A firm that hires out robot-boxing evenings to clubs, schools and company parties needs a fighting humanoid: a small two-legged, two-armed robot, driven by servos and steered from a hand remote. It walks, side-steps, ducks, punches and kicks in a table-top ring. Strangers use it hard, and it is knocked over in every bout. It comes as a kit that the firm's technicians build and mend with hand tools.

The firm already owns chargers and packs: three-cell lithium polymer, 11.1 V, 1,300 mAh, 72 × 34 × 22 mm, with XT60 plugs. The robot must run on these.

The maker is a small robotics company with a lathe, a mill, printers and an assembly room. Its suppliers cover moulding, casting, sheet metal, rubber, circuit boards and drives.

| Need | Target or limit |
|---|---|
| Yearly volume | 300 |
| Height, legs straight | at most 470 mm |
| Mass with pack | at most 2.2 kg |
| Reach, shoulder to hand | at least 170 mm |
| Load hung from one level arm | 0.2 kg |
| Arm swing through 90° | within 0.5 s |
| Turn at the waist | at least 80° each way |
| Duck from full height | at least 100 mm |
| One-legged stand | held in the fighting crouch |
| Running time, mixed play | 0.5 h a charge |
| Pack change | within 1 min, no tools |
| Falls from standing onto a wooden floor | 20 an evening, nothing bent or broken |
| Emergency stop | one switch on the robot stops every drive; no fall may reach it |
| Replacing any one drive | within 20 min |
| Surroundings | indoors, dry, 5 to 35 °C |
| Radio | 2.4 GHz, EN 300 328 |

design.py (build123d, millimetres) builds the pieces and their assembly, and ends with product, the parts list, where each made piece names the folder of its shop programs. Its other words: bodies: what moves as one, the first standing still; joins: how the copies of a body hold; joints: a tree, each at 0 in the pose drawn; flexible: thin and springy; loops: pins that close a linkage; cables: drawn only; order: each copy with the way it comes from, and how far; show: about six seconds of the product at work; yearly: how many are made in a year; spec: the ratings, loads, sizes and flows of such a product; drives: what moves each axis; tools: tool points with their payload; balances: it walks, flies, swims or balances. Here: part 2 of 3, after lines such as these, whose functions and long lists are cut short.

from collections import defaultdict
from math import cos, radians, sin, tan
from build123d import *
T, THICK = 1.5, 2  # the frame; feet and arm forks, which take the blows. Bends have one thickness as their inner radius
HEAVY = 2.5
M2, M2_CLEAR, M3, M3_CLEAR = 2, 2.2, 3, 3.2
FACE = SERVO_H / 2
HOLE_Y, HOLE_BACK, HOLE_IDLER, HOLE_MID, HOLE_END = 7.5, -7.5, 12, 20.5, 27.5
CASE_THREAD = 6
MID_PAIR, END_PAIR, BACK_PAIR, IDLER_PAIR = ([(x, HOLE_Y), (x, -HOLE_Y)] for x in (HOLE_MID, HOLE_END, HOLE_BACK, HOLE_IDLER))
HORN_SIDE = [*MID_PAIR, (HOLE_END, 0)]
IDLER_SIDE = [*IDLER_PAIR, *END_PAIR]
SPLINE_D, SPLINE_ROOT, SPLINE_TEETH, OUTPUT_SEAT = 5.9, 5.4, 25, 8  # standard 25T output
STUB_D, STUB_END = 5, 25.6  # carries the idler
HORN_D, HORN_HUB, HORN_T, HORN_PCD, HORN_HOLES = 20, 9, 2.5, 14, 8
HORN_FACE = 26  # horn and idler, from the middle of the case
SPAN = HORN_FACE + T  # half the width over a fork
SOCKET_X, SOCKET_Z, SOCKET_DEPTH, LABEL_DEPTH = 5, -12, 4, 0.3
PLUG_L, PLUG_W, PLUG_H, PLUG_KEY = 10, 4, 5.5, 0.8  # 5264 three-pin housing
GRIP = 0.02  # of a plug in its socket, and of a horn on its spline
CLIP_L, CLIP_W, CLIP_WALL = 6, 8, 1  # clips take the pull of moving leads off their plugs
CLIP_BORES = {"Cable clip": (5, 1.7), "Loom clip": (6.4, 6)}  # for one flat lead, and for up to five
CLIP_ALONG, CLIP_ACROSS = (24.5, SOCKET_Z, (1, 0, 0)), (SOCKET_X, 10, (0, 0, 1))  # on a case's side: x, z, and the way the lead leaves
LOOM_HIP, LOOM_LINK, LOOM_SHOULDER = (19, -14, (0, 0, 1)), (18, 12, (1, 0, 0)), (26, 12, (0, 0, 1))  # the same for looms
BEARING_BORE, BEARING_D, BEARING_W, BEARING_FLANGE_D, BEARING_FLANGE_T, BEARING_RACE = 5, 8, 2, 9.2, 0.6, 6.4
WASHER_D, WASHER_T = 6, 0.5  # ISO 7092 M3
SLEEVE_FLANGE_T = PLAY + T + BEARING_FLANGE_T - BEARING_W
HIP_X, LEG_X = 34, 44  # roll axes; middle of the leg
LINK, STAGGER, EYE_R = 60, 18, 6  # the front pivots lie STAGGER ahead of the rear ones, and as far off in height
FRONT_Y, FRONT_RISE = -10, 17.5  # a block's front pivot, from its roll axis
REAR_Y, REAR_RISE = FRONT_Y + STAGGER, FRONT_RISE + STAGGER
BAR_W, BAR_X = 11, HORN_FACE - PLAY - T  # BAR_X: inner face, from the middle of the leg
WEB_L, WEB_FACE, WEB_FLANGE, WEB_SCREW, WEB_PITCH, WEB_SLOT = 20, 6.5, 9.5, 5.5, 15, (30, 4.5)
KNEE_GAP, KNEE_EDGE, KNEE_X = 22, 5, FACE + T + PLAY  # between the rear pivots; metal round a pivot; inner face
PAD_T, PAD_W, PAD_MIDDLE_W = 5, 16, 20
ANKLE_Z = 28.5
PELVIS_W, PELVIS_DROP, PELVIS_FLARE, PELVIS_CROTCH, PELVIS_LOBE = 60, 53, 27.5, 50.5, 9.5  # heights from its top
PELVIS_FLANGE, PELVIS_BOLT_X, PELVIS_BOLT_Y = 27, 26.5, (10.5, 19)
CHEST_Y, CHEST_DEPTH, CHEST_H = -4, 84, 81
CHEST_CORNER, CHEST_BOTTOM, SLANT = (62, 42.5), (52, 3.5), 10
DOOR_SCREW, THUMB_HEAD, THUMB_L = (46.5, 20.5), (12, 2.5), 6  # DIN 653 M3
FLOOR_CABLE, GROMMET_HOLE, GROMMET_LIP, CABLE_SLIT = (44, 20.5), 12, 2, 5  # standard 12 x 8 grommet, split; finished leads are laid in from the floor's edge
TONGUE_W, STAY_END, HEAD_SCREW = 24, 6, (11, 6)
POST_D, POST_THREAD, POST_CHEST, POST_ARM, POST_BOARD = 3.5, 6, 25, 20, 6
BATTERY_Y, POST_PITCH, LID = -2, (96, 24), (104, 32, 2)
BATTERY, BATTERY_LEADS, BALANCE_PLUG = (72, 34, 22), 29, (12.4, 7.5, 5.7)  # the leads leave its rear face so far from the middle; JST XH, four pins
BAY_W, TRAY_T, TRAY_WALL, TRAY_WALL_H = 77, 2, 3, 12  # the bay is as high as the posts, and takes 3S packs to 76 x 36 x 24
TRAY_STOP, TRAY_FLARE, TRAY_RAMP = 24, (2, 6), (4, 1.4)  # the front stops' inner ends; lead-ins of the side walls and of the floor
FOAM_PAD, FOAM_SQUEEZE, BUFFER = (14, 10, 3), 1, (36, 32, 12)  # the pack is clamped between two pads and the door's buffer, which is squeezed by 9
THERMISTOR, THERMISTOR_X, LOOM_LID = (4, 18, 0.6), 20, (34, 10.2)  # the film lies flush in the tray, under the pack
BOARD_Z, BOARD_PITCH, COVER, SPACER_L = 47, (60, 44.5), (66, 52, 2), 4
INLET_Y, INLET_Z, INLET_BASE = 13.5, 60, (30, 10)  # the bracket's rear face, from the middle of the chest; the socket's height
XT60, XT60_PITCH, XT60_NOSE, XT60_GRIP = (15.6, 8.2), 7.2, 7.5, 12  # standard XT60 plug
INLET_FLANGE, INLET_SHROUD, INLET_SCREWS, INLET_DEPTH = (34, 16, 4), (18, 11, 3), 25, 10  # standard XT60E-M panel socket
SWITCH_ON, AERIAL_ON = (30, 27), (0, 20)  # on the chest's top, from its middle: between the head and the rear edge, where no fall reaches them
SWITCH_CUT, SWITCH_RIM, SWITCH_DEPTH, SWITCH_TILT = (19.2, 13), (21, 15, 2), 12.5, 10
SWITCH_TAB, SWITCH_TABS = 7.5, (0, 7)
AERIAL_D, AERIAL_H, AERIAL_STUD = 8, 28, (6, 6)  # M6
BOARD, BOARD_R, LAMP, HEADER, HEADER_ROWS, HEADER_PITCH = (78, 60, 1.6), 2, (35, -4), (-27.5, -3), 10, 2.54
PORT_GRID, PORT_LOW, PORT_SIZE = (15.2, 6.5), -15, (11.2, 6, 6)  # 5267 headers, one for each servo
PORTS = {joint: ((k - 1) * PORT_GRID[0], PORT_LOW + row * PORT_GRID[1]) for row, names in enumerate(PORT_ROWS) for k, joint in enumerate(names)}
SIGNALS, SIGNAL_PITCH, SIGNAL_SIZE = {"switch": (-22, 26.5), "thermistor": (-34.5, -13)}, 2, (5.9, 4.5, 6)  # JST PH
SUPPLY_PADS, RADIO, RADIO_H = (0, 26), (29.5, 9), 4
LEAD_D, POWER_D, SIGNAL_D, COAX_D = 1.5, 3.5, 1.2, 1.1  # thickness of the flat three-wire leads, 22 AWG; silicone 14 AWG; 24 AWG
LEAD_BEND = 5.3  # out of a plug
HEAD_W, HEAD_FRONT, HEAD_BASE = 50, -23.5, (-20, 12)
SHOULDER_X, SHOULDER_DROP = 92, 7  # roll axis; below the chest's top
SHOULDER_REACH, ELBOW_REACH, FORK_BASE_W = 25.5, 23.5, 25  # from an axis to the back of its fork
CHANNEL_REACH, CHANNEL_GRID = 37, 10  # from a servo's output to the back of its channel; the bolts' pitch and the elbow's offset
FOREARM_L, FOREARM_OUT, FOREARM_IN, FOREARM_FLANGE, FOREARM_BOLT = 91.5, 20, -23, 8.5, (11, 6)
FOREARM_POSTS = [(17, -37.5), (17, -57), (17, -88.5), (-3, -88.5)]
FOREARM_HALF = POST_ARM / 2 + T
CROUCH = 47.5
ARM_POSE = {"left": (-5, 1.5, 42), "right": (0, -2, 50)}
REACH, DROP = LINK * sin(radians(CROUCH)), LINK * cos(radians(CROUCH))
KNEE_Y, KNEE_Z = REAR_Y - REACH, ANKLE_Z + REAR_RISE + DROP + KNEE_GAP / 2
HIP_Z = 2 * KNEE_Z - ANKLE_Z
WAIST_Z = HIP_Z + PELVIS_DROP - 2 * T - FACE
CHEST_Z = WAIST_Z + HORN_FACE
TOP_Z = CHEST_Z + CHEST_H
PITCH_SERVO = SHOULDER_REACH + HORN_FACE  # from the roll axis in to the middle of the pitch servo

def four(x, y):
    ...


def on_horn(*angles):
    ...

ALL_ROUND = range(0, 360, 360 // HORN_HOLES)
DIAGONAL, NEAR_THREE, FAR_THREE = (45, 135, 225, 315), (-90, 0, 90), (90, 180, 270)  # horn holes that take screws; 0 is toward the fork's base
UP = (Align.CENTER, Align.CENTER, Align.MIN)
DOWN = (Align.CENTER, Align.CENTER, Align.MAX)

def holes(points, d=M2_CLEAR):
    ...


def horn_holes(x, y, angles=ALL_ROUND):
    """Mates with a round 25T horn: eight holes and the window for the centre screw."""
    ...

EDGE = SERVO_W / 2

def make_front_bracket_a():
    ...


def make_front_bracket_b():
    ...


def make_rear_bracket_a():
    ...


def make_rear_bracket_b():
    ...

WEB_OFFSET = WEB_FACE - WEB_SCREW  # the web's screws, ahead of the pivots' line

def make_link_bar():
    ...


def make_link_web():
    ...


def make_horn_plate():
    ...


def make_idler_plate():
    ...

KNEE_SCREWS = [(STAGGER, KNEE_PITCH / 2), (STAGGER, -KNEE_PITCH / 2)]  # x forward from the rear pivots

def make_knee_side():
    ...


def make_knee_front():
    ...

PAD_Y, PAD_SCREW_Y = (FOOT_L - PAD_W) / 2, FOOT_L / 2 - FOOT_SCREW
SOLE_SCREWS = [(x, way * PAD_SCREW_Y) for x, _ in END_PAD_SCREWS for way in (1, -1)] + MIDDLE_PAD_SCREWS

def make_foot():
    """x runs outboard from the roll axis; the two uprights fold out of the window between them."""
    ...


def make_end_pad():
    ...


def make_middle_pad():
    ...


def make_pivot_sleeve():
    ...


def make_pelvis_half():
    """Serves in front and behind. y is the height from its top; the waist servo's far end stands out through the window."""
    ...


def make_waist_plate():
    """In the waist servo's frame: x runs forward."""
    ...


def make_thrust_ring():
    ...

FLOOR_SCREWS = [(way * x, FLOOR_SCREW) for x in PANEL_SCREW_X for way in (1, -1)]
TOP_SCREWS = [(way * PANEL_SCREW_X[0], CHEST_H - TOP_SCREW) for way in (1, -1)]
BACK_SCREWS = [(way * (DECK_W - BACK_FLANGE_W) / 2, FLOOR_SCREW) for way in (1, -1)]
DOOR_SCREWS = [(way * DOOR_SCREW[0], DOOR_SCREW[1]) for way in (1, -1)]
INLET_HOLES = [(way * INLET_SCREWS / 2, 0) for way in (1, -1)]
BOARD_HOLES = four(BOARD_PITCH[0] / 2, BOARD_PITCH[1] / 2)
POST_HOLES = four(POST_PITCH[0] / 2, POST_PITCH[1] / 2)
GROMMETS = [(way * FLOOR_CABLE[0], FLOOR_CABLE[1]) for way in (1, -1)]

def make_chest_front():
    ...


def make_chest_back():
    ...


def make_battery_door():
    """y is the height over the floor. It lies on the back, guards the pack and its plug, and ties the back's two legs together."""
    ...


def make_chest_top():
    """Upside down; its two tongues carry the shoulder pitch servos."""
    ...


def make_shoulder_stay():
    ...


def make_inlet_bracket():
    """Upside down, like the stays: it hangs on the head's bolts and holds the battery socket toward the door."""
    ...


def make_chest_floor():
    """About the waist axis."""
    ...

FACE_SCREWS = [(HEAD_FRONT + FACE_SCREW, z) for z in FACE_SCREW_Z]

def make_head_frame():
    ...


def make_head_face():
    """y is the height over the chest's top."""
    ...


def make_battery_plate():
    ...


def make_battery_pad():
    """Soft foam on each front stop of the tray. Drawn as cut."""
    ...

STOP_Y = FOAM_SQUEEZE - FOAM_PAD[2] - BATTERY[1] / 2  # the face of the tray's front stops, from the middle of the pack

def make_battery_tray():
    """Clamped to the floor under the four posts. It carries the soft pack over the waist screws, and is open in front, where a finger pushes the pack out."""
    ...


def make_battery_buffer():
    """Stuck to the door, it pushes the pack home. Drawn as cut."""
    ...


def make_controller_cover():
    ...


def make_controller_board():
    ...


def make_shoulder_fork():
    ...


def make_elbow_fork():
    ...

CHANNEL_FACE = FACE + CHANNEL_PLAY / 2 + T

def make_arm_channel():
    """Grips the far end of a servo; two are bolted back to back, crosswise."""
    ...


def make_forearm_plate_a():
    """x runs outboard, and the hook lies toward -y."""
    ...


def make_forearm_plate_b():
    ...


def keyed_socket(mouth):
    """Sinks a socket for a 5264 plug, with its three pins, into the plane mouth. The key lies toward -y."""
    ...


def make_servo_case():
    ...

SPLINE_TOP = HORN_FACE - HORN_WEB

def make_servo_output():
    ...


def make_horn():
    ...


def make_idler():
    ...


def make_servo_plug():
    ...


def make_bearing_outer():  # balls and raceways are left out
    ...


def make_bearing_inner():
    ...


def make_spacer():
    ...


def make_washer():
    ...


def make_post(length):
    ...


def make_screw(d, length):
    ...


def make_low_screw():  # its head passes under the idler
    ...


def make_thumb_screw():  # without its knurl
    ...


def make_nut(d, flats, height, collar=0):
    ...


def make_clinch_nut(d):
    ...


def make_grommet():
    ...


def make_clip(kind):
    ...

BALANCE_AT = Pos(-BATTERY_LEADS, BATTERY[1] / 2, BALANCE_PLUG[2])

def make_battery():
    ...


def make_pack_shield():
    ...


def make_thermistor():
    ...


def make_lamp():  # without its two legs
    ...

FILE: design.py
def make_switch_housing():
    length, width = SWITCH_CUT
    with BuildPart() as housing:
        Box(*SWITCH_RIM, align=UP)
        fillet(housing.edges().filter_by(Axis.Z), 1)
        chamfer(housing.faces().sort_by(Axis.Z)[-1].edges(), 0.5)
        Box(length - 0.3, width - 0.3, SWITCH_DEPTH, align=DOWN)
        with BuildSketch(Plane.XZ):  # snap wedges
            Polygon((length / 2 - 0.2, -0.8), (length / 2 + 0.55, -2.9), (length / 2 - 0.2, -8), align=None)
            mirror(about=Plane.YZ)
        extrude(amount=2.9, both=True)
        with Locations((0, 0, -4.6)):
            Box(length - 2.3, width - 1.7, 10, align=UP, mode=Mode.SUBTRACT)
        with Locations((0, 0, SWITCH_RIM[2] / 2)):
            Cylinder(0.65, width - 0.8, rotation=(90, 0, 0), mode=Mode.SUBTRACT)
        with Locations(*[(x, 0, -SWITCH_DEPTH) for x in SWITCH_TABS]):
            Box(0.8, 4.8, SWITCH_TAB, align=DOWN)
    return housing.part


def make_switch_rocker():
    """As sold: off, with its O end pressed."""
    r, slope, top = SWITCH_CUT[0] / 2 - 1.3, tan(radians(SWITCH_TILT)), SWITCH_RIM[2] / 2 + 0.3
    with BuildPart() as level:
        with BuildSketch(Plane.XZ):
            Circle(r)
            Polygon((0, top), (r, top + r * slope), (r, -2), (-r, -2), (-r, top + r * slope), align=None, mode=Mode.INTERSECT)
        extrude(amount=SWITCH_CUT[1] / 2 - 1, both=True)
        Cylinder(0.6, SWITCH_CUT[1] - 0.9, rotation=(90, 0, 0))
        with BuildSketch(Plane(Location((0.55 * r, 0, top + 0.55 * r * slope), (0, -SWITCH_TILT, 0)))):
            Rectangle(r * 0.4, 0.6)
        extrude(amount=-0.2, mode=Mode.SUBTRACT)
        with BuildSketch(Plane(Location((-0.55 * r, 0, top + 0.55 * r * slope), (0, SWITCH_TILT, 0)))):
            Circle(r * 0.2)
            Circle(r * 0.2 - 0.5, mode=Mode.SUBTRACT)
        extrude(amount=-0.2, mode=Mode.SUBTRACT)
    with BuildPart() as rocker:
        with Locations(Location((0, 0, SWITCH_RIM[2] / 2), (0, -SWITCH_TILT, 0))):
            add(level.part)
    return rocker.part


def make_pin_header():  # this and the board's sockets are without their solder tails
    with BuildPart() as header:
        Box(2 * HEADER_PITCH, HEADER_ROWS * HEADER_PITCH, 2.5, align=UP)
        with GridLocations(HEADER_PITCH, HEADER_PITCH, 2, HEADER_ROWS):
            Box(0.64, 0.64, 8.5, align=UP)
    return header.part


def make_bus_socket():
    with BuildPart() as socket:
        Box(*PORT_SIZE, align=UP)
        keyed_socket(Plane.XY.offset(PORT_SIZE[2]))
    return socket.part


def keyed(size, inset=0):
    """The outline of a connector that goes in one way only."""
    with BuildSketch() as shape:
        Rectangle(size[0] - 2 * inset, size[1] - 2 * inset)
        chamfer(shape.vertices().group_by(Axis.X)[0], size[1] / 4 - inset / 2)
    return shape.sketch


def make_signal_socket():
    with BuildPart() as socket:
        Box(*SIGNAL_SIZE, align=UP)
        extrude(Pos(0, 0, SIGNAL_SIZE[2]) * keyed(SIGNAL_SIZE, 0.5), -SOCKET_DEPTH, mode=Mode.SUBTRACT)
    return socket.part


def make_signal_plug():
    with BuildPart() as plug:
        extrude(keyed(SIGNAL_SIZE, 0.5 - GRIP / 2), PLUG_H)
    return plug.part


def make_battery_socket():
    """Its flange lies on the bracket at z = 0, and its mouth stands through toward +z."""
    with BuildPart() as socket:
        with BuildSketch():
            RectangleRounded(*INLET_FLANGE[:2], 3)
            holes(INLET_HOLES, M3)
        extrude(amount=-INLET_FLANGE[2])
        with Locations((0, 0, INLET_SHROUD[2])):
            Box(*INLET_SHROUD[:2], INLET_DEPTH, align=DOWN)
            with GridLocations(XT60_PITCH, 0, 2, 1):  # solder cups
                Cylinder(2.2, INLET_DEPTH + 4, align=DOWN)
        extrude(Pos(0, 0, INLET_SHROUD[2]) * keyed(XT60, 0.7), -XT60_NOSE, mode=Mode.SUBTRACT)
    return socket.part


def make_battery_plug():
    with BuildPart() as plug:
        extrude(keyed(XT60, 0.7 - GRIP / 2), -XT60_NOSE)
        extrude(keyed(XT60), XT60_GRIP)
    return plug.part


def make_aerial():
    with BuildPart() as aerial:
        Cylinder(AERIAL_D / 2, AERIAL_H, align=UP)
        fillet(aerial.edges().sort_by(Axis.Z)[-1], 3)
        Cylinder(AERIAL_D / 2 + 1, 3, align=UP)
        Cylinder(AERIAL_STUD[0] / 2, AERIAL_STUD[1], align=DOWN)
    return aerial.part


# ---- Building it up: each copy gets its place, its body and its step in the order of assembly

places, bodies = defaultdict(list), defaultdict(list)
joins, joints, loops, drives, tools, order, servos, guides = [], [], [], [], [], [], {}, {}
X, Y, Z = Vector(1, 0, 0), Vector(0, 1, 0), Vector(0, 0, 1)
FLIP = Rot(180, 0, 0)  # from a servo's horn side to its idler side
SIDES = {"left": 1, "right": -1}


def frame(origin, x_dir, z_dir):
    return Location(Plane(origin, x_dir=x_dir, z_dir=z_dir))


def lift(at, z):
    return at * Pos(0, 0, z)


def normal(at):
    return at.z_axis.direction


def listed(vector):
    return [round(v, 4) for v in vector]


def copy(piece, body, at):
    places[piece].append(at)
    bodies[body].append(f"{piece}-{len(places[piece])}")
    return bodies[body][-1]


def put(steps, copies, way=None, travel=60):
    steps.append({"put": copies} | ({"from": listed(way), "travel": travel} if way else {}))


def fit(steps, piece, body, at, way=None, travel=60):
    put(steps, [name := copy(piece, body, at)], way, travel)
    return name


def group(steps, name, members, way=None, travel=60):
    steps.append({"group": name, "steps": members})
    put(steps, ["@" + name], way, travel)


def screws(steps, size, body, face, points):
    """Screws whose heads bear on the xy plane of face. In metal they go in with medium threadlock, unless they have a lock nut."""
    put(steps, [copy("Screw " + size, body, face * Pos(*p)) for p in points], normal(face), 12)


def bolts(steps, size, body, face, points, grip=2 * T):
    screws(steps, size, body, face, points)
    put(steps, [copy("Nut M2", body, face * Pos(*p, -grip) * FLIP) for p in points], -normal(face), 4)


def hinge(name, on, moves, at, axis, limits=None):
    joints.append({"name": name, "type": "hinge", "on": on, "moves": moves, "at": listed(at), "axis": listed(axis)} | ({"range": list(limits)} if limits else {}))


def terminal(body, at):
    """The start of a lead's way: its body, place and direction."""
    return [(body, at.position, normal(at))]


def clip(steps, kind, body, host, at):
    """Sticks a clip on host. Gives the way through it, along the x axis of at."""
    joins.append([fit(steps, kind, body, at, normal(at), 8), host, "glue"])
    return [(body, (at * Pos(end * CLIP_L / 2, 0, CLIP_WALL + CLIP_BORES[kind][1] / 2)).position, at.x_axis.direction) for end in (-1, 1)]


class Servo:
    """One axis: the case rides on one body, the horn and idler on the other. base points from the axis to the foot of the fork that they carry."""

    def __init__(self, joint, case_body, horn_body, at, base):
        self.case_body, self.horn_body, self.at = case_body, horn_body, at
        self.horn = frame(at.position, base, normal(at))
        self.unit = [copy("Servo case", case_body, at), copy("Servo output", horn_body, self.horn)]
        servos[joint] = self
        drives.append({"joint": joint, "by": self.unit, "rated": 1.0, "peak": 2.9, "speed": 270, "brake": False})  # at 12 V

    def fasten(self, steps, horn_side=HORN_SIDE, idler_side=IDLER_SIDE, height=FACE + T):
        for face, points in ((self.at, horn_side), (self.at * FLIP, idler_side)):
            if points:
                screws(steps, "M2x6", self.case_body, lift(face, height), points)

    def discs(self, steps, idler=True):
        joins.append([fit(steps, "Horn", self.horn_body, self.horn, normal(self.at), 12), self.unit[1], "press"])  # pushed onto the spline, and kept by the centre screw
        if idler:
            fit(steps, "Idler", self.horn_body, self.horn * FLIP, -normal(self.at), 12)

    def on_side(self, toward, x, z, way=None, depth=0):
        """A place on the long side that faces toward, with its x axis along way."""
        side = 1 if self.at.y_axis.direction.dot(toward) > 0 else -1
        return self.at * frame((x, side * (EDGE - depth), z), way or (-side, 0, 0), (0, side, 0))

    def plug(self, steps, toward, clipped=None):
        """Plugs its lead into the socket on that side, and keeps its way from there: through its clip, if it has one."""
        seat = self.on_side(toward, SOCKET_X, SOCKET_Z, depth=SOCKET_DEPTH)
        joins.append([fit(steps, "Servo plug", self.case_body, seat, normal(seat), 8), self.unit[0], "press"])  # a friction latch holds it
        self.lead = terminal(self.case_body, lift(seat, PLUG_H))
        if clipped:
            through = clip(steps, "Cable clip", self.case_body, self.unit[0], self.on_side(toward, *clipped))
            away = through[0][2]
            self.lead += [(self.case_body, self.lead[0][1] + (normal(seat) + away) * LEAD_BEND, away), *through]

    def guide(self, steps, toward, place):
        """Carries the leads of the servos beyond it in a clip on that side."""
        self.loom = clip(steps, "Loom clip", self.case_body, self.unit[0], self.on_side(toward, *place))

    def couple(self, steps, horn_holes, idler_holes=(), t=T):
        """Screws a fork of thickness t to horn and idler, and these to the servo."""
        size = {T: "M2x4", THICK: "M2x5", HEAVY: "M2x5"}[t]
        screws(steps, size, self.horn_body, lift(self.horn, HORN_FACE + t), on_horn(*horn_holes))
        screws(steps, "M3x6", self.horn_body, lift(self.horn, HORN_FACE), [(0, 0)])
        if idler_holes:
            screws(steps, size, self.horn_body, lift(self.horn * FLIP, HORN_FACE + t), on_horn(*idler_holes))
            screws(steps, "M3x6", self.case_body, lift(self.at * FLIP, STUB_END), [(0, 0)])


class Pivot:
    """A passive pivot. at lies on the plate's face, with z toward the link."""

    def __init__(self, plate_body, link_body, point, toward_link):
        self.plate_body, self.link_body, self.at = plate_body, link_body, frame(point, Y, toward_link)

    def seat(self, steps, link):
        seat = lift(self.at, SLEEVE_FLANGE_T)
        rings = [copy("Bearing outer", self.link_body, seat), copy("Bearing inner", self.plate_body, seat)]
        put(steps, rings, normal(seat), 8)
        sleeve = fit(steps, "Pivot sleeve", self.plate_body, self.at, -normal(seat), 8)
        joins.extend([[rings[0], link, "glue"], [sleeve, rings[1], "glue"]])

    def bolt(self, steps, outward):
        ring = lift(self.at, SLEEVE_FLANGE_T + BEARING_W)
        head, nut = sorted((lift(ring, WASHER_T), lift(self.at, -T) * FLIP), key=lambda end: -normal(end).dot(outward))
        under_head = normal(ring).dot(outward) > 0
        if under_head:
            fit(steps, "Washer M3", self.plate_body, ring, normal(ring), 6)
        screws(steps, "M3x10", self.plate_body, head, [(0, 0)])
        if not under_head:
            fit(steps, "Washer M3", self.plate_body, ring, normal(ring), 6)
        fit(steps, "Lock nut M3", self.plate_body, nut, normal(nut), 6)


def block(name, way, z, toward_knee, horn_body):
    """A hip or ankle block: the roll servo between its two brackets."""
    side, steps, middle = name.split()[0], [], Vector(way * LEG_X, 0, z)
    servo = Servo(name + " roll", name, horn_body, frame((way * HIP_X, 0, z), X * way, -Y), -toward_knee)
    put(steps, servo.unit)
    for kind, inward, t in (("Front", Y, T), ("Rear", -Y, HEAVY)):
        across = toward_knee.cross(inward)
        fit(steps, f"{kind} bracket {'A' if across.X * way > 0 else 'B'}", name, frame(middle - inward * (FACE + t), across, inward), -inward)
    servo.fasten(steps, HORN_SIDE + BACK_PAIR, ())
    rear = lift(servo.at * FLIP, FACE + HEAVY)
    screws(steps, "M2x8", name, rear, IDLER_SIDE)
    put(steps, [copy("Low screw M2x8", name, rear * Pos(*p)) for p in BACK_PAIR], Y, 12)
    servo.plug(steps, Z, CLIP_ALONG)
    if toward_knee.Z < 0:
        servo.guide(steps, -Z, LOOM_HIP)
    servo.discs(steps)
    anchor = frame(middle + Vector(-way * (HORN_FACE + HEAVY), REAR_Y) + toward_knee * FRONT_RISE, Y, X * -way)  # a screw in the inboard arm's spare hole
    screws(steps, "M2x6", name, anchor, [(0, 0)])
    steps.append({"put": [copy("Nut M2", name, lift(anchor, -HEAVY) * FLIP)], "path": [listed(X * (6 * way)), listed(toward_knee * 50)]})
    return servo, steps


def parallelogram(side, part, block_body, z, toward_knee):
    """The rear link, which is the servo with two plates, and the front link. Gives their steps, the servo, and the pivots at the block and at the knee."""
    way, rear_body, front_body, knee = SIDES[side], f"{side} {part}", f"{side} {part} link", f"{side} knee"
    along = (Y * -REACH + toward_knee * DROP) / LINK
    ahead = (Y * -DROP - toward_knee * REACH) / LINK
    rear = Vector(way * LEG_X, REAR_Y, z) + toward_knee * REAR_RISE
    front = Vector(way * LEG_X, FRONT_Y, z) + toward_knee * FRONT_RISE
    servo = Servo(rear_body, rear_body, block_body, frame(rear, along, X * -way), -toward_knee)
    rear_steps, front_steps, at_block, at_knee = [], [], [], []
    put(rear_steps, servo.unit)
    for piece, face in (("Horn plate", servo.at), ("Idler plate", servo.at * FLIP)):
        out, members = normal(face), []
        plate = fit(members, piece, rear_body, lift(face, FACE))
        at_knee.append((Pivot(knee, rear_body, rear + along * LINK + out * KNEE_X, -out), out))
        at_knee[-1][0].seat(members, plate)
        group(rear_steps, f"{rear_body} {piece.lower()}", members, out, 20)
    servo.fasten(rear_steps)
    servo.plug(rear_steps, ahead)
    servo.guide(rear_steps, ahead, LOOM_LINK)  # plugs and leads lie in front, clear of the faces that close in a squat
    servo.discs(rear_steps)
    middle = front + along * (LINK / 2)
    fit(front_steps, "Link web", front_body, frame(middle + ahead * WEB_FACE, X, -ahead))
    for out in (X, -X):
        members, at = [], frame(middle + out * BAR_X, ahead.cross(out), out)
        bar = fit(members, "Link bar", front_body, at)
        at_block.append((Pivot(block_body, front_body, front + out * HORN_FACE, -out), out))
        at_knee.append((Pivot(knee, front_body, front + along * LINK + out * (KNEE_X + T), out), out))
        for pivot, _ in (at_block[-1], at_knee[-1]):
            pivot.seat(members, bar)
        group(front_steps, f"{front_body} {'outer' if out.X * way > 0 else 'inner'} bar", members, out, 20)
        bolts(front_steps, "M2x6", front_body, lift(at, T), [(-WEB_PITCH / 2, WEB_OFFSET), (WEB_PITCH / 2, WEB_OFFSET)])
    swing = (-CROUCH, 90 - CROUCH)  # with both at 90 the leg rests on its stop
    if part == "thigh":
        hinge(rear_body, block_body, rear_body, rear, -X, swing)
        hinge(f"{side} upper knee", rear_body, knee, rear + along * LINK, X, swing)
        hinge(front_body, block_body, front_body, front, -X, swing)
        loops.append({"between": [front_body, knee], "at": listed(front + along * LINK), "axis": [1, 0, 0]})
    else:
        hinge(f"{side} lower knee", knee, rear_body, rear + along * LINK, X, swing)
        hinge(rear_body, rear_body, block_body, rear, -X, swing)
        hinge(front_body, knee, front_body, front + along * LINK, X, swing)
        loops.append({"between": [front_body, block_body], "at": listed(front), "axis": [1, 0, 0]})
    return rear_steps, front_steps, servo, at_block, at_knee, along


def half_leg(side, part, block_name, z, toward_knee, horn_body):
    """A block with both its links hung in."""
    block_body = f"{side} {block_name}"
    roll, steps = block(block_body, SIDES[side], z, toward_knee, horn_body)
    rear_steps, front_steps, servo, at_block, at_knee, along = parallelogram(side, part, block_body, z, toward_knee)
    group(steps, f"{side} {part}", rear_steps, toward_knee)
    servo.couple(steps, NEAR_THREE, FAR_THREE, HEAVY)
    group(steps, f"{side} {part} link", front_steps, along)
    for pivot, out in at_block:
        pivot.bolt(steps, out)
    return roll, steps, at_knee, along


def leg(side):
    way, knee, foot, steps, foot_steps = SIDES[side], f"{side} knee", f"{side} foot", [], []
    hinge(f"{side} hip roll", "pelvis", f"{side} hip", (way * HIP_X, 0, HIP_Z), Y * -way, (-10, 70))
    fit(steps, "Knee front", knee, frame((way * LEG_X, KNEE_Y - STAGGER - KNEE_EDGE, KNEE_Z), X, Y))
    for out in (X, -X):
        at = frame(Vector(way * LEG_X, KNEE_Y, KNEE_Z) + out * KNEE_X, -Y, out)
        fit(steps, "Knee side", knee, at, out, 20)
        bolts(steps, "M2x6", knee, lift(at, T), KNEE_SCREWS)
    rolls = []
    for part, block_name, z, toward_knee, horn_body in (("thigh", "hip", HIP_Z, -Z, "pelvis"), ("shin", "ankle", ANKLE_Z, Z, foot)):
        roll, members, at_knee, along = half_leg(side, part, block_name, z, toward_knee, horn_body)
        group(steps, f"{side} {block_name} and {part}", members, -along)
        for pivot, out in at_knee:
            pivot.bolt(steps, out)
        rolls.append(roll)
    sole = frame((way * HIP_X, 0, 0), X * way, Z)
    fit(foot_steps, "Foot", foot, lift(sole, PAD_T))
    pads = [copy("End pad", foot, sole * Pos(0, PAD_Y)), copy("End pad", foot, sole * Pos(0, -PAD_Y, PAD_T) * FLIP), copy("Middle pad", foot, sole)]
    put(foot_steps, pads, -Z, 20)
    screws(foot_steps, "M2x6", foot, lift(sole, PAD_T + THICK), SOLE_SCREWS)
    group(steps, foot, foot_steps, -Z)
    rolls[1].couple(steps, NEAR_THREE, NEAR_THREE, THICK)
    hinge(f"{side} ankle roll", f"{side} ankle", foot, (way * HIP_X, 0, ANKLE_Z), Y * way, (-20, 35))  # at -22 the block's long end would meet the middle pad
    group(order, f"{side} leg", steps, -Z, 80)
    rolls[0].couple(order, DIAGONAL, DIAGONAL)


def shoulder_frame(side):
    """On the roll axis: x along the pitch axis, z up the chest's slanted side."""
    return Pos(SIDES[side] * SHOULDER_X, CHEST_Y, TOP_Z - SHOULDER_DROP) * Rot(0, -SIDES[side] * SLANT, 0)


def arm_frames(side):
    way, (pitch, roll, elbow) = SIDES[side], ARM_POSE[side]
    shoulder = shoulder_frame(side) * Rot(-pitch, 0, 0)
    upper = shoulder * Rot(0, -way * roll, 0)
    return shoulder, upper, upper * Pos(way * CHANNEL_GRID, 0, -2 * CHANNEL_REACH) * Rot(-elbow, 0, 0)


def pelvis():
    top = HIP_Z + PELVIS_DROP
    servo = Servo("waist", "pelvis", "chest", frame((0, 0, WAIST_Z), -Y, Z), X)
    put(order, servo.unit)
    fit(order, "Waist plate", "pelvis", lift(servo.at, FACE), Z)
    servo.fasten(order, HORN_SIDE + BACK_PAIR, ())
    servo.plug(order, X, CLIP_ACROSS)
    for inward in (Y, -Y):
        fit(order, "Pelvis half", "pelvis", frame(Z * top - inward * SPAN, Z.cross(inward), inward), -inward)
    bolts(order, "M2x6", "pelvis", Pos(0, 0, top), [p for y in PELVIS_BOLT_Y for p in four(PELVIS_BOLT_X, y)])
    servo.discs(order, idler=False)
    fit(order, "Thrust ring", "pelvis", Pos(0, 0, top), Z, 20)
    hinge("waist", "pelvis", "chest", (0, 0, CHEST_Z), Z, (-90, 90))


FRONT_PANEL = frame((0, CHEST_Y - CHEST_DEPTH / 2, CHEST_Z), -X, Y)
BACK_PANEL = frame((0, CHEST_Y + CHEST_DEPTH / 2, CHEST_Z), X, -Y)
BOARD_AT = FRONT_PANEL * Pos(0, BOARD_Z, T + SPACER_L + COVER[2] + POST_BOARD)
BOARD_TOP = lift(BOARD_AT, BOARD[2])
NECK = Pos(0, CHEST_Y, TOP_Z)
SWITCH_AT, AERIAL_AT = NECK * Pos(*SWITCH_ON), NECK * Pos(*AERIAL_ON)
INLET_AT = frame((0, CHEST_Y + INLET_Y - THICK, CHEST_Z + INLET_Z), -X, Y)  # the socket's chamfered end lies to the robot's left
BATTERY_AT = Pos(0, BATTERY_Y, CHEST_Z + T + TRAY_T)
PAD_X = TRAY_STOP + FOAM_PAD[0] / 2
THERMISTOR_AT = BATTERY_AT * Pos(THERMISTOR_X, STOP_Y - TRAY_WALL, -THERMISTOR[2] / 2)


def outside(panel_at, points):
    """The outer face of a chest panel, and points of the panel on it."""
    return panel_at * FLIP, [(x, -y) for x, y in points]


def clinch(steps, sheet, panel_at, points, size="M2", depth=2 * T):
    """Captive nuts behind a panel, pressed in after anodising."""
    nuts = [copy("Clinch nut " + size, "chest", panel_at * Pos(*p, depth)) for p in points]
    put(steps, nuts, normal(panel_at), 4)
    joins.extend([nut, sheet, "press"] for nut in nuts)


def battery_bay():
    """Gives the plate over the pack."""
    floor, lid_at = [], lift(BATTERY_AT, POST_CHEST)
    plate = fit(floor, "Chest floor", "chest", Pos(0, 0, CHEST_Z))
    clinch(floor, plate, BACK_PANEL, BACK_SCREWS)
    put(floor, [copy("Grommet", "chest", frame((x, y, CHEST_Z + T), X * x, Z)) for x, y in GROMMETS], Z, 10)
    tray = fit(floor, "Battery tray", "chest", lift(BATTERY_AT, -TRAY_T), Z)
    pads = [fit(floor, "Battery pad", "chest", BATTERY_AT * frame((way * PAD_X, STOP_Y, TRAY_WALL_H - FOAM_PAD[1] / 2), X, Y), Y, 10) for way in (1, -1)]
    joins.extend([stuck, tray, "glue"] for stuck in (*pads, fit(floor, "Thermistor", "chest", THERMISTOR_AT, Z, 20)))
    put(floor, [copy("Chest post", "chest", BATTERY_AT * Pos(*p)) for p in POST_HOLES], Z, 20)
    screws(floor, "M2x8", "chest", lift(BATTERY_AT, -TRAY_T - T) * FLIP, POST_HOLES)
    group(order, "chest floor", floor, Z)
    servos["waist"].couple(order, DIAGONAL)
    joins.append([fit(order, "Pack shield", "chest", BATTERY_AT * Pos(0, -BATTERY_Y), Z), tray, "glue"])
    lid = fit(order, "Battery plate", "chest", lid_at, Z)
    screws(order, "M2x5", "chest", lift(lid_at, LID[2]), POST_HOLES)
    return lid


def chest(lid):
    front, middle = [], FRONT_PANEL * Pos(0, BOARD_Z)
    fit(front, "Chest front", "chest", FRONT_PANEL)
    put(front, [copy("Spacer", "chest", middle * Pos(*p, T)) for p in BOARD_HOLES], Y, 40)
    fit(front, "Controller cover", "chest", lift(middle, T + SPACER_L), Y, 40)
    put(front, [copy("Board post", "chest", middle * Pos(*p, T + SPACER_L + COVER[2])) for p in BOARD_HOLES], Y, 40)
    screws(front, "M2x10", "chest", *outside(middle, BOARD_HOLES))
    controller = []
    board = fit(controller, "Controller board", "chest", BOARD_AT)
    joins.append([fit(controller, "Lamp", "chest", BOARD_AT * Pos(*LAMP) * FLIP, -Y, 20), board, "solder"])
    joins.append([fit(controller, "Pin header", "chest", BOARD_AT * Pos(*HEADER) * FLIP, -Y, 20), board, "solder"])
    for kinds, size, spots in ((("Bus socket", "Servo plug"), PORT_SIZE, PORTS), (("Signal socket", "Signal plug"), SIGNAL_SIZE, SIGNALS)):
        sockets = [copy(kinds[0], "chest", BOARD_TOP * Pos(*at)) for at in spots.values()]
        plugs = [copy(kinds[1], "chest", BOARD_TOP * Pos(*at, size[2] - SOCKET_DEPTH)) for at in spots.values()]
        put(controller, sockets, Y, 20)
        put(controller, plugs, Y, 20)
        joins.extend([socket, board, "solder"] for socket in sockets)
        joins.extend([plug, socket, "press"] for plug, socket in zip(plugs, sockets))  # friction latches hold them
    group(front, "controller", controller, Y, 40)
    screws(front, "M2x4", "chest", BOARD_TOP, BOARD_HOLES)
    group(order, "chest front", front, -Y)
    bolts(order, "M2x6", "chest", *outside(FRONT_PANEL, FLOOR_SCREWS))

    top, pivot = [], lift(SWITCH_AT, SWITCH_RIM[2] / 2)
    roof = fit(top, "Chest top", "chest", NECK * FLIP)
    for at in (FRONT_PANEL, BACK_PANEL):
        clinch(top, roof, at, TOP_SCREWS)
    fit(top, "Aerial", "chest", AERIAL_AT, Z, 20)
    fit(top, "Nut M6", "chest", lift(AERIAL_AT, -T) * FLIP, -Z, 10)
    switch = [copy("Switch housing", "chest", SWITCH_AT), copy("Switch rocker", "rocker", lift(pivot * Rot(0, 2 * SWITCH_TILT, 0), -SWITCH_RIM[2] / 2))]  # switched on
    put(top, switch, Z, 30)
    joins.append([switch[0], roof, "snap"])
    hinge("power switch", "chest", "rocker", pivot.position, SWITCH_AT.y_axis.direction, (-2 * SWITCH_TILT, 0))
    joints[-1]["holds_by"] = switch
    for side, way in SIDES.items():
        at, members = shoulder_frame(side), []
        case = at * frame((-way * PITCH_SERVO, 0, 0), -Z, X * way)
        servo = Servo(f"{side} shoulder pitch", "chest", f"{side} shoulder", case, arm_frames(side)[0].y_axis.direction)
        put(members, servo.unit)
        fit(members, "Shoulder stay", "chest", NECK * frame((0, 0, -T), X * way, -Z), -normal(case), 20)
        servo.fasten(members, horn_side=())
        servo.plug(members, -Y)
        servo.guide(members, Y, LOOM_SHOULDER)
        top.append({"group": f"{side} pitch servo", "steps": members})
        top.append({"put": [f"@{side} pitch servo"], "path": [listed(normal(case) * (FACE - HORN_FACE)), [0, 0, -70]]})
        servo.fasten(top, idler_side=())
        servo.discs(top, idler=False)
    fit(top, "Head frame", "chest", NECK, Z)
    fit(top, "Inlet bracket", "chest", lift(NECK, -2 * T) * FLIP, -Z)
    bolts(top, "M2x10", "chest", lift(NECK, T), four(*HEAD_SCREW), 3 * T + THICK)
    fit(top, "Head face", "chest", NECK * frame((0, HEAD_FRONT, 0), -X, Y), -Y)
    for way in (1, -1):
        bolts(top, "M2x6", "chest", NECK * frame((way * HEAD_W / 2, 0, 0), Y * way, X * way), [(way * y, z) for y, z in FACE_SCREWS])
    socket = fit(order, "Battery socket", "chest", INLET_AT, Y)  # it stands on the board's two stiff supply wires, and the top's bracket drops over it
    group(order, "chest top", top, Z, 80)
    screws(order, "M2x5", "chest", *outside(FRONT_PANEL, TOP_SCREWS))
    screws(order, "M3x6", "chest", lift(INLET_AT, THICK), INLET_HOLES)
    for side, way in SIDES.items():
        guides[f"{side} leg"] = clip(order, "Loom clip", "chest", lid, frame((way * LOOM_LID[0], LOOM_LID[1], BATTERY_AT.position.Z + POST_CHEST + LID[2]), X * way, Z))

    back = []  # no wire goes to the back or to its door
    clinch(back, fit(back, "Chest back", "chest", BACK_PANEL), BACK_PANEL, DOOR_SCREWS, "M3", T)
    group(order, "chest back", back, Y)
    screws(order, "M2x5", "chest", *outside(BACK_PANEL, TOP_SCREWS + BACK_SCREWS))

    door, door_at = [], lift(BACK_PANEL, -T)  # two thumb screws take it off; the plug pulls straight out, and the pack slides out to be charged or changed
    fit(order, "Battery", "chest", BATTERY_AT, Y, 70)
    joins.append([fit(order, "Battery plug", "chest", lift(INLET_AT, INLET_SHROUD[2]), Y, 40), socket, "press"])
    plate = fit(door, "Battery door", "chest", door_at)
    joins.append([fit(door, "Battery buffer", "chest", Pos(0, CHEST_Y + (CHEST_DEPTH - BUFFER[1]) / 2, BATTERY_AT.position.Z + 1), -Y, 30), plate, "glue"])
    group(order, "battery door", door, Y)
    face, points = outside(door_at, DOOR_SCREWS)
    put(order, [copy("Thumb screw", "chest", face * Pos(*p)) for p in points], Y, 12)

def arm(side):
    way, (pitch, roll, elbow), (shoulder, upper, fore) = SIDES[side], ARM_POSE[side], arm_frames(side)
    shoulder_body, upper_body, fore_body = f"{side} shoulder", f"{side} upper arm", f"{side} forearm"
    out = shoulder.x_axis.direction * way
    fit(order, "Shoulder fork", shoulder_body, shoulder * frame((-way * SHOULDER_REACH, 0, 0), Y, X * way), out)
    servos[f"{side} shoulder pitch"].couple(order, DIAGONAL, t=THICK)

    steps, joint = [], upper * Pos(0, 0, -CHANNEL_REACH)
    channel = fit(steps, "Arm channel", upper_body, joint * Rot(0, 0, 90))
    fit(steps, "Arm channel", upper_body, joint * Pos(way * CHANNEL_GRID, 0) * FLIP, -normal(upper))
    bolts(steps, "M2x6", upper_body, lift(joint, T), four(CHANNEL_GRID / 2, CHANNEL_GRID / 2))
    roll_servo = Servo(f"{side} shoulder roll", upper_body, shoulder_body, upper * frame((0, 0, 0), -Z, -Y), -out)
    elbow_servo = Servo(f"{side} elbow", upper_body, fore_body, frame(fore.position, normal(upper), upper.x_axis.direction * -way), -normal(fore))
    for servo in (roll_servo, elbow_servo):
        put(steps, servo.unit, -servo.at.x_axis.direction)
        servo.fasten(steps, idler_side=END_PAIR, height=CHANNEL_FACE)
        servo.discs(steps)
    guides[f"{side} arm"] = clip(steps, "Loom clip", upper_body, channel, upper * frame((0, CHANNEL_FACE, -HOLE_END), Z, Y))
    roll_servo.plug(steps, out)
    elbow_servo.plug(steps, Y)
    group(order, upper_body, steps, out)
    roll_servo.couple(order, NEAR_THREE, NEAR_THREE, THICK)

    steps, base = [], lift(fore, -ELBOW_REACH)
    fit(steps, "Elbow fork", fore_body, base)
    plates = [base * frame((0, face * FOREARM_HALF, 0), X * face, Y * -face) for face in (1, -1)]
    for face, at in zip((1, -1), plates):
        plate = fit(steps, f"Forearm plate {'A' if face == way else 'B'}", fore_body, at, -normal(at), 30)
        bolts(steps, "M2x6", fore_body, lift(base, -T) * FLIP, [(x, -y) for x, y in four(*FOREARM_BOLT) if y * face > 0], T + THICK)
    put(steps, [copy("Arm post", fore_body, plates[0] * Pos(way * x, y, T)) for x, y in FOREARM_POSTS[:3]], fore.x_axis.direction * way, 20)
    fit(steps, "Arm post", fore_body, plates[0] * Pos(way * FOREARM_POSTS[3][0], FOREARM_POSTS[3][1], T), -normal(fore), 20)
    for face, at in zip((1, -1), plates):
        screws(steps, "M2x5", fore_body, *outside(at, [(way * face * x, y) for x, y in FOREARM_POSTS]))
    group(order, fore_body, steps, -normal(fore))
    elbow_servo.couple(order, NEAR_THREE, NEAR_THREE, THICK)

    hinge(f"{side} shoulder pitch", "chest", shoulder_body, shoulder.position, -shoulder.x_axis.direction, (-120 - pitch, 120 - pitch))
    hinge(f"{side} shoulder roll", shoulder_body, upper_body, shoulder.position, shoulder.y_axis.direction * -way, (-10 - roll, 160 - roll))
    hinge(f"{side} elbow", upper_body, fore_body, fore.position, -fore.x_axis.direction, (-elbow, 120 - elbow))
    tools.append({"on": plate, "at": listed((base * Pos(way * 7, 0, -FOREARM_L)).position), "payload_kg": 0.2})


pelvis()
leg("left")
leg("right")
chest(battery_bay())
arm("left")
arm("right")


# ---- Wiring

def smooth(stops):
    """Where a stop has no direction, the lead passes it in a smooth curve."""
    passing = lambda k: ((stops[k][1] - stops[k - 1][1]).normalized() + (stops[k + 1][1] - stops[k][1]).normalized()).normalized()
    return [(body, p, passing(k) if way is None else way) for k, (body, p, way) in enumerate(stops)]


def backward(stops):
    return [(body, p, None if way is None else -way) for body, p, way in reversed(stops)]


def cable(start, between, end, d=LEAD_D, finish="black rubber"):
    """start, end: the ways out of its two terminals."""
    return {"d": d, "finish": finish, "through": [[body, listed(p), listed(way)] for body, p, way in smooth([*start, *between, *backward(end)])]}


def strand(loom, x, z):
    """One lead of a loom that sets out toward the back: it starts x and z off the loom's middle, and keeps its place in it."""
    stops, off, before = [], Vector(x, 0, z), Y
    for body, p, way in smooth(loom):
        off -= (before + way) * (off.dot(way) / (1 + before.dot(way)))
        stops.append((body, p + off, before := way))
    return stops


def port(joint):
    return terminal("chest", BOARD_TOP * Pos(*PORTS[joint], PORT_SIZE[2] - SOCKET_DEPTH + PLUG_H))


def signal(name, x=0):
    return terminal("chest", BOARD_TOP * Pos(*SIGNALS[name], SIGNAL_SIZE[2] - SOCKET_DEPTH + PLUG_H) * Pos(x, 0))


def run(body, at, way, *points):
    """Points of a left-hand lead in the frame at; way = -1 gives the right-hand one."""
    return [(body, (at * Pos(way * x, y, z)).position, None) for x, y, z in points]


FLOOR, HIP, KNEE, ANKLE = Pos(0, 0, CHEST_Z), Pos(0, 0, HIP_Z), Pos(0, KNEE_Y, KNEE_Z), Pos(0, 0, ANKLE_Z)
LAY = LEAD_D + 0.1  # from lead to lead in a loom


def leg_leads(side):
    """The loom drops through the chest floor, loops behind the pelvis, passes under the hip servo, and runs down inside the links and close by the knee's pivots."""
    way, at = SIDES[side], lambda joint: servos[f"{side} {joint}"]
    to_floor = [("chest", Vector(way * 9, -3, CHEST_Z + 36), Y), *run("chest", FLOOR, way, (16, 12, 34)), *guides[f"{side} leg"], *run("chest", FLOOR, way, (47, 20.5, 28)),
                *[("chest", Vector(way * FLOOR_CABLE[0], FLOOR_CABLE[1], CHEST_Z + z), -Z) for z in (14, -1)]]
    to_pelvis = to_floor + run("chest", FLOOR, way, (36, 31, -11), (19, 42, -11)) + run("pelvis", FLOOR, way, (4, 45, -25), (15, 38, -37), (34, 38, -42))
    to_hip = to_pelvis + run(f"{side} hip", HIP, way, (45.5, 34.5, 3), (54, 29.5, -11.5)) + at("hip roll").loom
    to_shin = (to_hip + run(f"{side} hip", HIP, way, (57, -4, -13.5), (51, -15, -14), (35.5, -8.5, -14)) + run(f"{side} thigh", HIP, way, (32, -7, -27)) + at("thigh").loom
               + run(f"{side} thigh", KNEE, way, (31, 9.5, 38)) + run(f"{side} knee", KNEE, way, (38, -1, 11), (35, -6, -15)) + run(f"{side} shin", KNEE, way, (34, 9, -40)) + backward(at("shin").loom))
    branches = [("hip roll", (0, LAY), to_pelvis, run(f"{side} hip", HIP, way, (57, 37, 14), (66, 28, 12), (70.5, 17, 12))),
                ("thigh", (LAY, 0), to_hip, run(f"{side} hip", HIP, way, (56, -3, -11.5), (57, -14, -14)) + run(f"{side} thigh", HIP, way, (58, -13.5, -23.5))),
                ("shin", (0, -LAY), to_shin, run(f"{side} shin", ANKLE, way, (36, -8, 22), (47, -9, 22))),
                ("ankle roll", (-LAY, 0), to_shin, run(f"{side} shin", ANKLE, way, (33, -4, 27)) + run(f"{side} ankle", ANKLE, way, (45, -1, 20), (57.5, -5, 19.5), (68, 5, 13.5)))]
    leads = [cable(port(f"{side} {joint}"), strand(to_shin, way * x, z)[:len(shared)] + own, at(joint).lead) for joint, (x, z), shared, own in branches]
    if way > 0:
        leads.append(cable(port("waist"), run("chest", FLOOR, way, (8.5, -12, 35)) + to_floor + run("chest", FLOOR, way, (50, 32, -19), (21, 49, -13)) + run("pelvis", FLOOR, way, (23, 39, -26), (27, 34, -25), (34, 27, -17.5), (30, 6, -20), (18, -2, -7)), servos["waist"].lead))
    return leads


def arm_leads(side):
    """The loom runs behind the pitch servo, hangs in a loop behind the arm, long enough to wind round the fork, and is held again on the arm's upper channel."""
    way, upper, body, at = SIDES[side], arm_frames(side)[1], f"{side} upper arm", lambda joint: servos[f"{side} {joint}"]
    loom = ([("chest", Vector(way * 15, -3, CHEST_Z + 43), Y), *run("chest", FLOOR, way, (22, 9, 42.5), (38, 10, 42)), *at("shoulder pitch").loom, *run("chest", FLOOR, way, (68, 14, 41), (73, 16, 24))]
            + run(body, upper, way, (-19, 18, -70), (-14, 22, -84), (-3, 30, -82), (0, 27, -50)) + guides[f"{side} arm"])
    return [cable(port(f"{side} shoulder pitch"), run("chest", FLOOR, way, (16, -17, 63), (22, -20, 69.5), (29, -23.5, 66), (31, -21.5, 61)), at("shoulder pitch").lead),
            cable(port(f"{side} shoulder roll"), strand(loom, 0, LAY / 2) + run(body, upper, way, (3, 25, -16), (12, 23, -13), (17, 17, -8)), at("shoulder roll").lead),
            cable(port(f"{side} elbow"), strand(loom, 0, -LAY / 2) + run(body, upper, way, (6, 29, -19), (15, 32.5, -29), (16, 26, -53), (21, 19, -66)), at("elbow").lead)]


def chest_leads():
    inside = lambda *points: run("chest", FLOOR, 1, *points)
    from_pack = lambda x, z: terminal("chest", BATTERY_AT * frame((x, BATTERY[1] / 2, z), X, Y))
    leads = []
    for pole, finish in ((-1, "red rubber"), (1, "black rubber")):
        pin = pole * XT60_PITCH / 2
        contact = INLET_AT * Pos(-pin, 0)  # standard XT60: plus at the square end, minus at the chamfered end
        leads += [cable(from_pack(BATTERY_LEADS + 2 * pole, BATTERY[2] / 2), inside((BATTERY_LEADS + 2 * pole, 29, 22), (18 + 2.5 * pole, 35, 41), (4 + pin, 33, 56)),
                        terminal("chest", lift(contact, INLET_SHROUD[2] + XT60_GRIP)), POWER_D, finish),
                  cable(terminal("chest", lift(contact, INLET_SHROUD[2] - INLET_DEPTH - 4) * FLIP), [], terminal("chest", BOARD_TOP * Pos(SUPPLY_PADS[0] - pin, SUPPLY_PADS[1])), POWER_D, finish)]
    for pole, tab in zip((1, -1), SWITCH_TABS):
        x = SWITCH_ON[0] + tab
        leads.append(cable(terminal("chest", SWITCH_AT * Pos(tab, 0, -SWITCH_DEPTH - SWITCH_TAB) * FLIP), inside((x, 17, 55), (x - 2, 11, 62), (27 - pole, 9, 72), (25 - pole, 0, 76), (23 - pole, -12, 75.5)),
                           signal("switch", pole * SIGNAL_PITCH / 2), SIGNAL_D, "red rubber"))
    return leads + [
        cable(from_pack(-BATTERY_LEADS, BATTERY[2] - 4), inside((-BATTERY_LEADS, 24, 21), (-BATTERY_LEADS, 29, 14.5)), terminal("chest", BATTERY_AT * BALANCE_AT * frame((0, BALANCE_PLUG[1], 0), X, Y)), SIGNAL_D),
        cable(terminal("chest", THERMISTOR_AT * Rot(90, 0, 0)), inside((23, -32, 6), (28, -29.5, 13), (24, -22, 26), (26, -16, 35), (32, -16, 35.5)), signal("thermistor"), SIGNAL_D),
        cable(terminal("chest", BOARD_TOP * Pos(*RADIO, RADIO_H)), inside((-33, -22, 61), (-32.5, -18, 74), (-26, -8, 76), (-24, 8, 75), (-14, 15, 71), (-4, 16, 70)), terminal("chest", lift(AERIAL_AT, -AERIAL_STUD[1]) * FLIP), COAX_D, "grey rubber")]


def copies(piece, part):
    return [at * part for at in places[piece]]


if __name__ == "__main__":
    assembly = Compound(children=[
        *copies("Pelvis half", make_pelvis_half()),  # Pelvis half
        *copies("Waist plate", make_waist_plate()),  # Waist plate
        *copies("Thrust ring", make_thrust_ring()),  # Thrust ring
        *copies("Front bracket A", make_front_bracket_a()),  # Front bracket A
        *copies("Front bracket B", make_front_bracket_b()),  # Front bracket B
        *copies("Rear bracket A", make_rear_bracket_a()),  # Rear bracket A
        *copies("Rear bracket B", make_rear_bracket_b()),  # Rear bracket B
        *copies("Link bar", make_link_bar()),  # Link bar
        *copies("Link web", make_link_web()),  # Link web
        *copies("Horn plate", make_horn_plate()),  # Horn plate
        *copies("Idler plate", make_idler_plate()),  # Idler plate
        *copies("Knee side", make_knee_side()),  # Knee side
        *copies("Knee front", make_knee_front()),  # Knee front
        *copies("Foot", make_foot()),  # Foot
        *copies("End pad", make_end_pad()),  # End pad
        *copies("Middle pad", make_middle_pad()),  # Middle pad
        *copies("Pivot sleeve", make_pivot_sleeve()),  # Pivot sleeve
        *copies("Chest floor", make_chest_floor()),  # Chest floor
        *copies("Chest front", make_chest_front()),  # Chest front
        *copies("Chest back", make_chest_back()),  # Chest back
        *copies("Chest top", make_chest_top()),  # Chest top
        *copies("Shoulder stay", make_shoulder_stay()),  # Shoulder stay
        *copies("Inlet bracket", make_inlet_bracket()),  # Inlet bracket
        *copies("Battery door", make_battery_door()),  # Battery door
        *copies("Head frame", make_head_frame()),  # Head frame
        *copies("Head face", make_head_face()),  # Head face
        *copies("Battery plate", make_battery_plate()),  # Battery plate
        *copies("Battery pad", make_battery_pad()),  # Battery pad
        *copies("Battery tray", make_battery_tray()),  # Battery tray
        *copies("Battery buffer", make_battery_buffer()),  # Battery buffer
        *copies("Controller cover", make_controller_cover()),  # Controller cover
        *copies("Controller board", make_controller_board()),  # Controller board
        *copies("Shoulder fork", make_shoulder_fork()),  # Shoulder fork
        *copies("Elbow fork", make_elbow_fork()),  # Elbow fork
        *copies("Arm channel", make_arm_channel()),  # Arm channel
        *copies("Forearm plate A", make_forearm_plate_a()),  # Forearm plate A
        *copies("Forearm plate B", make_forearm_plate_b()),  # Forearm plate B
        *copies("Servo case", make_servo_case()),  # Servo case
        *copies("Servo output", make_servo_output()),  # Servo output
        *copies("Horn", make_horn()),  # Horn
        *copies("Idler", make_idler()),  # Idler
        *copies("Bearing outer", make_bearing_outer()),  # Bearing outer
        *copies("Bearing inner", make_bearing_inner()),  # Bearing inner
        *copies("Chest post", make_post(POST_CHEST)),  # Chest post
        *copies("Arm post", make_post(POST_ARM)),  # Arm post
        *copies("Board post", make_post(POST_BOARD)),  # Board post
        *copies("Spacer", make_spacer()),  # Spacer
        *copies("Battery", make_battery()),  # Battery
        *copies("Pack shield", make_pack_shield()),  # Pack shield
        *copies("Thermistor", make_thermistor()),  # Thermistor
        *copies("Lamp", make_lamp()),  # Lamp
        *copies("Pin header", make_pin_header()),  # Pin header
        *copies("Bus socket", make_bus_socket()),  # Bus socket
        *copies("Signal socket", make_signal_socket()),  # Signal socket
        *copies("Signal plug", make_signal_plug()),  # Signal plug
        *copies("Battery socket", make_battery_socket()),  # Battery socket
        *copies("Battery plug", make_battery_plug()),  # Battery plug
        *copies("Servo plug", make_servo_plug()),  # Servo plug
        *copies("Aerial", make_aerial()),  # Aerial
        *copies("Cable clip", make_clip("Cable clip")),  # Cable clip
        *copies("Loom clip", make_clip("Loom clip")),  # Loom clip
        *copies("Grommet", make_grommet()),  # Grommet
        *copies("Clinch nut M2", make_clinch_nut(M2)),  # Clinch nut M2
        *copies("Clinch nut M3", make_clinch_nut(M3)),  # Clinch nut M3
        *copies("Switch housing", make_switch_housing()),  # Switch housing
        *copies("Switch rocker", make_switch_rocker()),  # Switch rocker
        *copies("Screw M2x4", make_screw(M2, 4)),  # Screw M2x4
        *copies("Screw M2x5", make_screw(M2, 5)),  # Screw M2x5
        *copies("Screw M2x6", make_screw(M2, 6)),  # Screw M2x6
        *copies("Screw M2x8", make_screw(M2, 8)),  # Screw M2x8
        *copies("Screw M2x10", make_screw(M2, 10)),  # Screw M2x10
        *copies("Screw M3x6", make_screw(M3, 6)),  # Screw M3x6
        *copies("Screw M3x10", make_screw(M3, 10)),  # Screw M3x10
        *copies("Low screw M2x8", make_low_screw()),  # Low screw M2x8
        *copies("Thumb screw", make_thumb_screw()),  # Thumb screw
        *copies("Washer M3", make_washer()),  # Washer M3
        *copies("Nut M2", make_nut(M2, 4, 1.6)),  # Nut M2
        *copies("Nut M6", make_nut(AERIAL_STUD[0], 10, 3)),  # Nut M6
        *copies("Lock nut M3", make_nut(M3, 5.5, 2.4, 1.6)),  # Lock nut M3
    ])


def made(name, material, finish):
    return {name: {"folder": name.lower().replace(" ", "_"), "material": material, "finish": finish}}


def tapped(d, points, z0, z1):
    return [{"male": False, "d": d, "pitch": {M2: 0.4, M3: 0.5}[d], "from": [x, y, z0], "to": [x, y, z1]} for x, y in points]


def threaded(d, pitch, length):
    return [{"male": True, "d": d, "pitch": pitch, "from": [0, 0, 0], "to": [0, 0, -length]}]


def both(joint, angle):
    return {f"{side} {joint}": angle for side in SIDES}


def lean(side, outward, squat):
    """A leg swung out and folded, with its sole level."""
    return {f"{side} hip roll": outward, f"{side} ankle roll": outward, f"{side} thigh": squat, f"{side} shin": squat}


def post(length):
    threads = tapped(M2, [(0, 0)], 0, min(POST_THREAD, length / 2)) + tapped(M2, [(0, 0)], length, length - min(POST_THREAD, length / 2))
    return {"bought": f"round standoff M2 x {length}, female-female, brass", "material": "brass", "finish": "brass", "grams": round(0.07 * length, 1), "threads": threads}


FRAME_PIECES = ["Pelvis half", "Waist plate", "Front bracket A", "Front bracket B", "Rear bracket A", "Rear bracket B", "Link bar", "Link web", "Horn plate", "Idler plate", "Knee side", "Knee front", "Foot",
                "Chest floor", "Chest front", "Chest back", "Chest top", "Shoulder stay", "Inlet bracket", "Battery door", "Head frame", "Head face", "Shoulder fork", "Elbow fork", "Arm channel", "Forearm plate A", "Forearm plate B"]
SERVO = "serial bus servo 12 V, 2.9 N m stall at 2.7 A, 345:1 metal gears, ball bearings, 12-bit magnetic encoder"
SWITCH = "rectangular rocker switch 21 x 15, cut-out 19.2 x 13, 1-pole, 6 A"
BEARING = "flanged ball bearing MF85, 5 x 8 x 2"

product = {
    "name": "Fighting humanoid robot",
    "yearly": 300,
    "pieces": {
        **{name: made(name, "aluminium 5052-H32", "#1f2fe0 anodised aluminium")[name] for name in FRAME_PIECES},
        **made("Thrust ring", "acetal (POM)", "black plastic"),
        **made("End pad", "acetal (POM)", "white plastic"),
        **made("Middle pad", "acetal (POM)", "white plastic"),
        **made("Battery plate", "ABS", "white plastic"),
        **made("Battery tray", "PETG", "black plastic"),
        **made("Battery buffer", "foam", "black foam"),
        **made("Battery pad", "foam", "black foam"),
        **made("Controller cover", "acrylic", "black plastic"),
        **made("Controller board", "FR4", "black plastic"),
        **made("Pivot sleeve", "brass C360", "brass"),
        "Servo case": {"bought": SERVO, "material": "pa6, glass-filled", "finish": "black plastic", "grams": 53,
                       "threads": tapped(M2, HORN_SIDE + BACK_PAIR, FACE, FACE - CASE_THREAD) + tapped(M2, IDLER_SIDE + BACK_PAIR, -FACE, CASE_THREAD - FACE)
                       + tapped(M3, [(0, 0)], -STUB_END, OUTPUT_SEAT - STUB_END)},
        "Servo output": {"bought": SERVO, "material": "steel", "finish": "steel", "grams": 2, "threads": tapped(M3, [(0, 0)], SPLINE_TOP, SPLINE_TOP - OUTPUT_SEAT + 1)},
        "Horn": {"bought": "round servo horn 25T, 20 mm, 8 x M2", "material": "aluminium", "finish": "#181818 anodised aluminium", "grams": 2.2, "threads": tapped(M2, on_horn(*ALL_ROUND), HORN_FACE, HORN_FACE - HORN_T)},
        "Idler": {"bought": "servo idler disc, 20 mm, 8 x M2", "material": "aluminium", "finish": "#181818 anodised aluminium", "grams": 2.3, "threads": tapped(M2, on_horn(*ALL_ROUND), HORN_FACE, HORN_FACE - HORN_T)},
        "Bearing outer": {"bought": BEARING, "material": "steel", "finish": "steel", "grams": 0.3},
        "Bearing inner": {"bought": BEARING, "material": "steel", "finish": "steel", "grams": 0.15},
        "Chest post": post(POST_CHEST),
        "Arm post": post(POST_ARM),
        "Board post": post(POST_BOARD),
        "Spacer": {"bought": "round spacer M2 x 4, bore 2.2, outside 4, nylon", "material": "nylon", "finish": "black plastic", "grams": 0.05},
        "Battery": {"bought": "lithium polymer battery pack 3S 11.1 V 1300 mAh 45C, XT60 lead and balance lead", "material": "lithium polymer", "finish": "black plastic", "grams": 120},
        "Pack shield": {"bought": "self-adhesive insulating disc 25 x 0.4, polycarbonate film", "material": "polycarbonate", "finish": "black plastic", "grams": 0.25},
        "Thermistor": {"bought": "film thermistor NTC 10k with twin lead", "material": "polyimide", "finish": "black plastic", "grams": 0.1},
        "Lamp": {"bought": "indicator LED 3 mm green 2 V", "material": "epoxy", "finish": "#30e030 plastic", "grams": 0.1},
        "Pin header": {"bought": "pin header 2 x 10, 2.54 pitch", "material": "pbt", "finish": "zinc steel", "grams": 1},
        "Bus socket": {"bought": "board connector 5267, 3 pins, 2.5 pitch, 3 A", "material": "pa66", "finish": "white plastic", "grams": 0.3},
        "Signal socket": {"bought": "board connector JST PH B2B, 2 pins, 2 A", "material": "pa66", "finish": "white plastic", "grams": 0.1},
        "Signal plug": {"bought": "plug housing JST PHR-2 with contacts, 2 A", "material": "pa66", "finish": "white plastic", "grams": 0.1},
        "Battery socket": {"bought": "panel connector XT60E-M with M3 inserts, 30 A, 60 A peak", "material": "pa66", "finish": "yellow plastic", "grams": 5.5, "threads": tapped(M3, INLET_HOLES, 0, -INLET_FLANGE[2])},
        "Battery plug": {"bought": "plug XT60H-F, 30 A, 60 A peak", "material": "pa66", "finish": "yellow plastic", "grams": 3.7},
        "Servo plug": {"bought": "plug housing 5264, 3 pins, 2.5 pitch, with contacts, 3 A", "material": "pa66", "finish": "white plastic", "grams": 0.3},
        "Aerial": {"bought": "stub aerial 2.4 GHz, 28 mm, M6 stud, with U.FL lead", "material": "tpu", "finish": "black plastic", "grams": 3.5, "threads": threaded(AERIAL_STUD[0], 1, AERIAL_STUD[1])},
        "Cable clip": {"bought": "self-adhesive clip for flat cable to 5 mm, nylon", "material": "nylon", "finish": "black plastic", "grams": 0.15},
        "Loom clip": {"bought": "self-adhesive clip for a cable bundle to 6 mm, nylon", "material": "nylon", "finish": "black plastic", "grams": 0.2},
        "Grommet": {"bought": "split rubber grommet for a 12 mm hole, 12 x 8, 1.5 mm panel", "material": "rubber", "finish": "black rubber", "grams": 0.9, "flexible": True},
        "Clinch nut M2": {"bought": "self-clinching nut M2, hole 4.2, for sheet from 1 mm", "material": "steel", "finish": "zinc steel", "grams": 0.4, "threads": tapped(M2, [(0, 0)], 1.5, -0.9)},
        "Clinch nut M3": {"bought": "CLINCH M3", "finish": "blackened steel"},
        "Switch housing": {"bought": SWITCH, "material": "pa66", "finish": "black plastic", "grams": 2.8},
        "Switch rocker": {"bought": SWITCH, "material": "pa66", "finish": "black plastic", "grams": 0.9},
        **{name: {"bought": "ISO7045 " + name.split()[1], "finish": "zinc steel"} for name in places if name.startswith("Screw")},
        "Low screw M2x8": {"bought": "ultra-low head screw M2 x 8, head 4 x 0.5", "material": "steel", "finish": "zinc steel", "grams": 0.2, "threads": threaded(M2, 0.4, 8)},
        "Thumb screw": {"bought": "knurled thumb screw M3 x 6, low, head 12 x 2.5", "material": "steel", "finish": "blackened steel", "grams": 2.5, "threads": threaded(M3, 0.5, THUMB_L)},
        "Washer M3": {"bought": "small washer ISO 7092 M3, 3.2 x 6 x 0.5", "material": "steel", "finish": "zinc steel", "grams": 0.08},
        "Nut M2": {"bought": "ISO4032 M2", "finish": "zinc steel"},
        "Nut M6": {"bought": "ISO4035 M6", "finish": "zinc steel"},
        "Lock nut M3": {"bought": "ISO10511 M3", "finish": "zinc steel"},
    },
    "bodies": dict(bodies),
    "joins": joins,
    "joints": joints,
    "loops": loops,
    "drives": drives,
    "tools": tools,
    "balances": True,
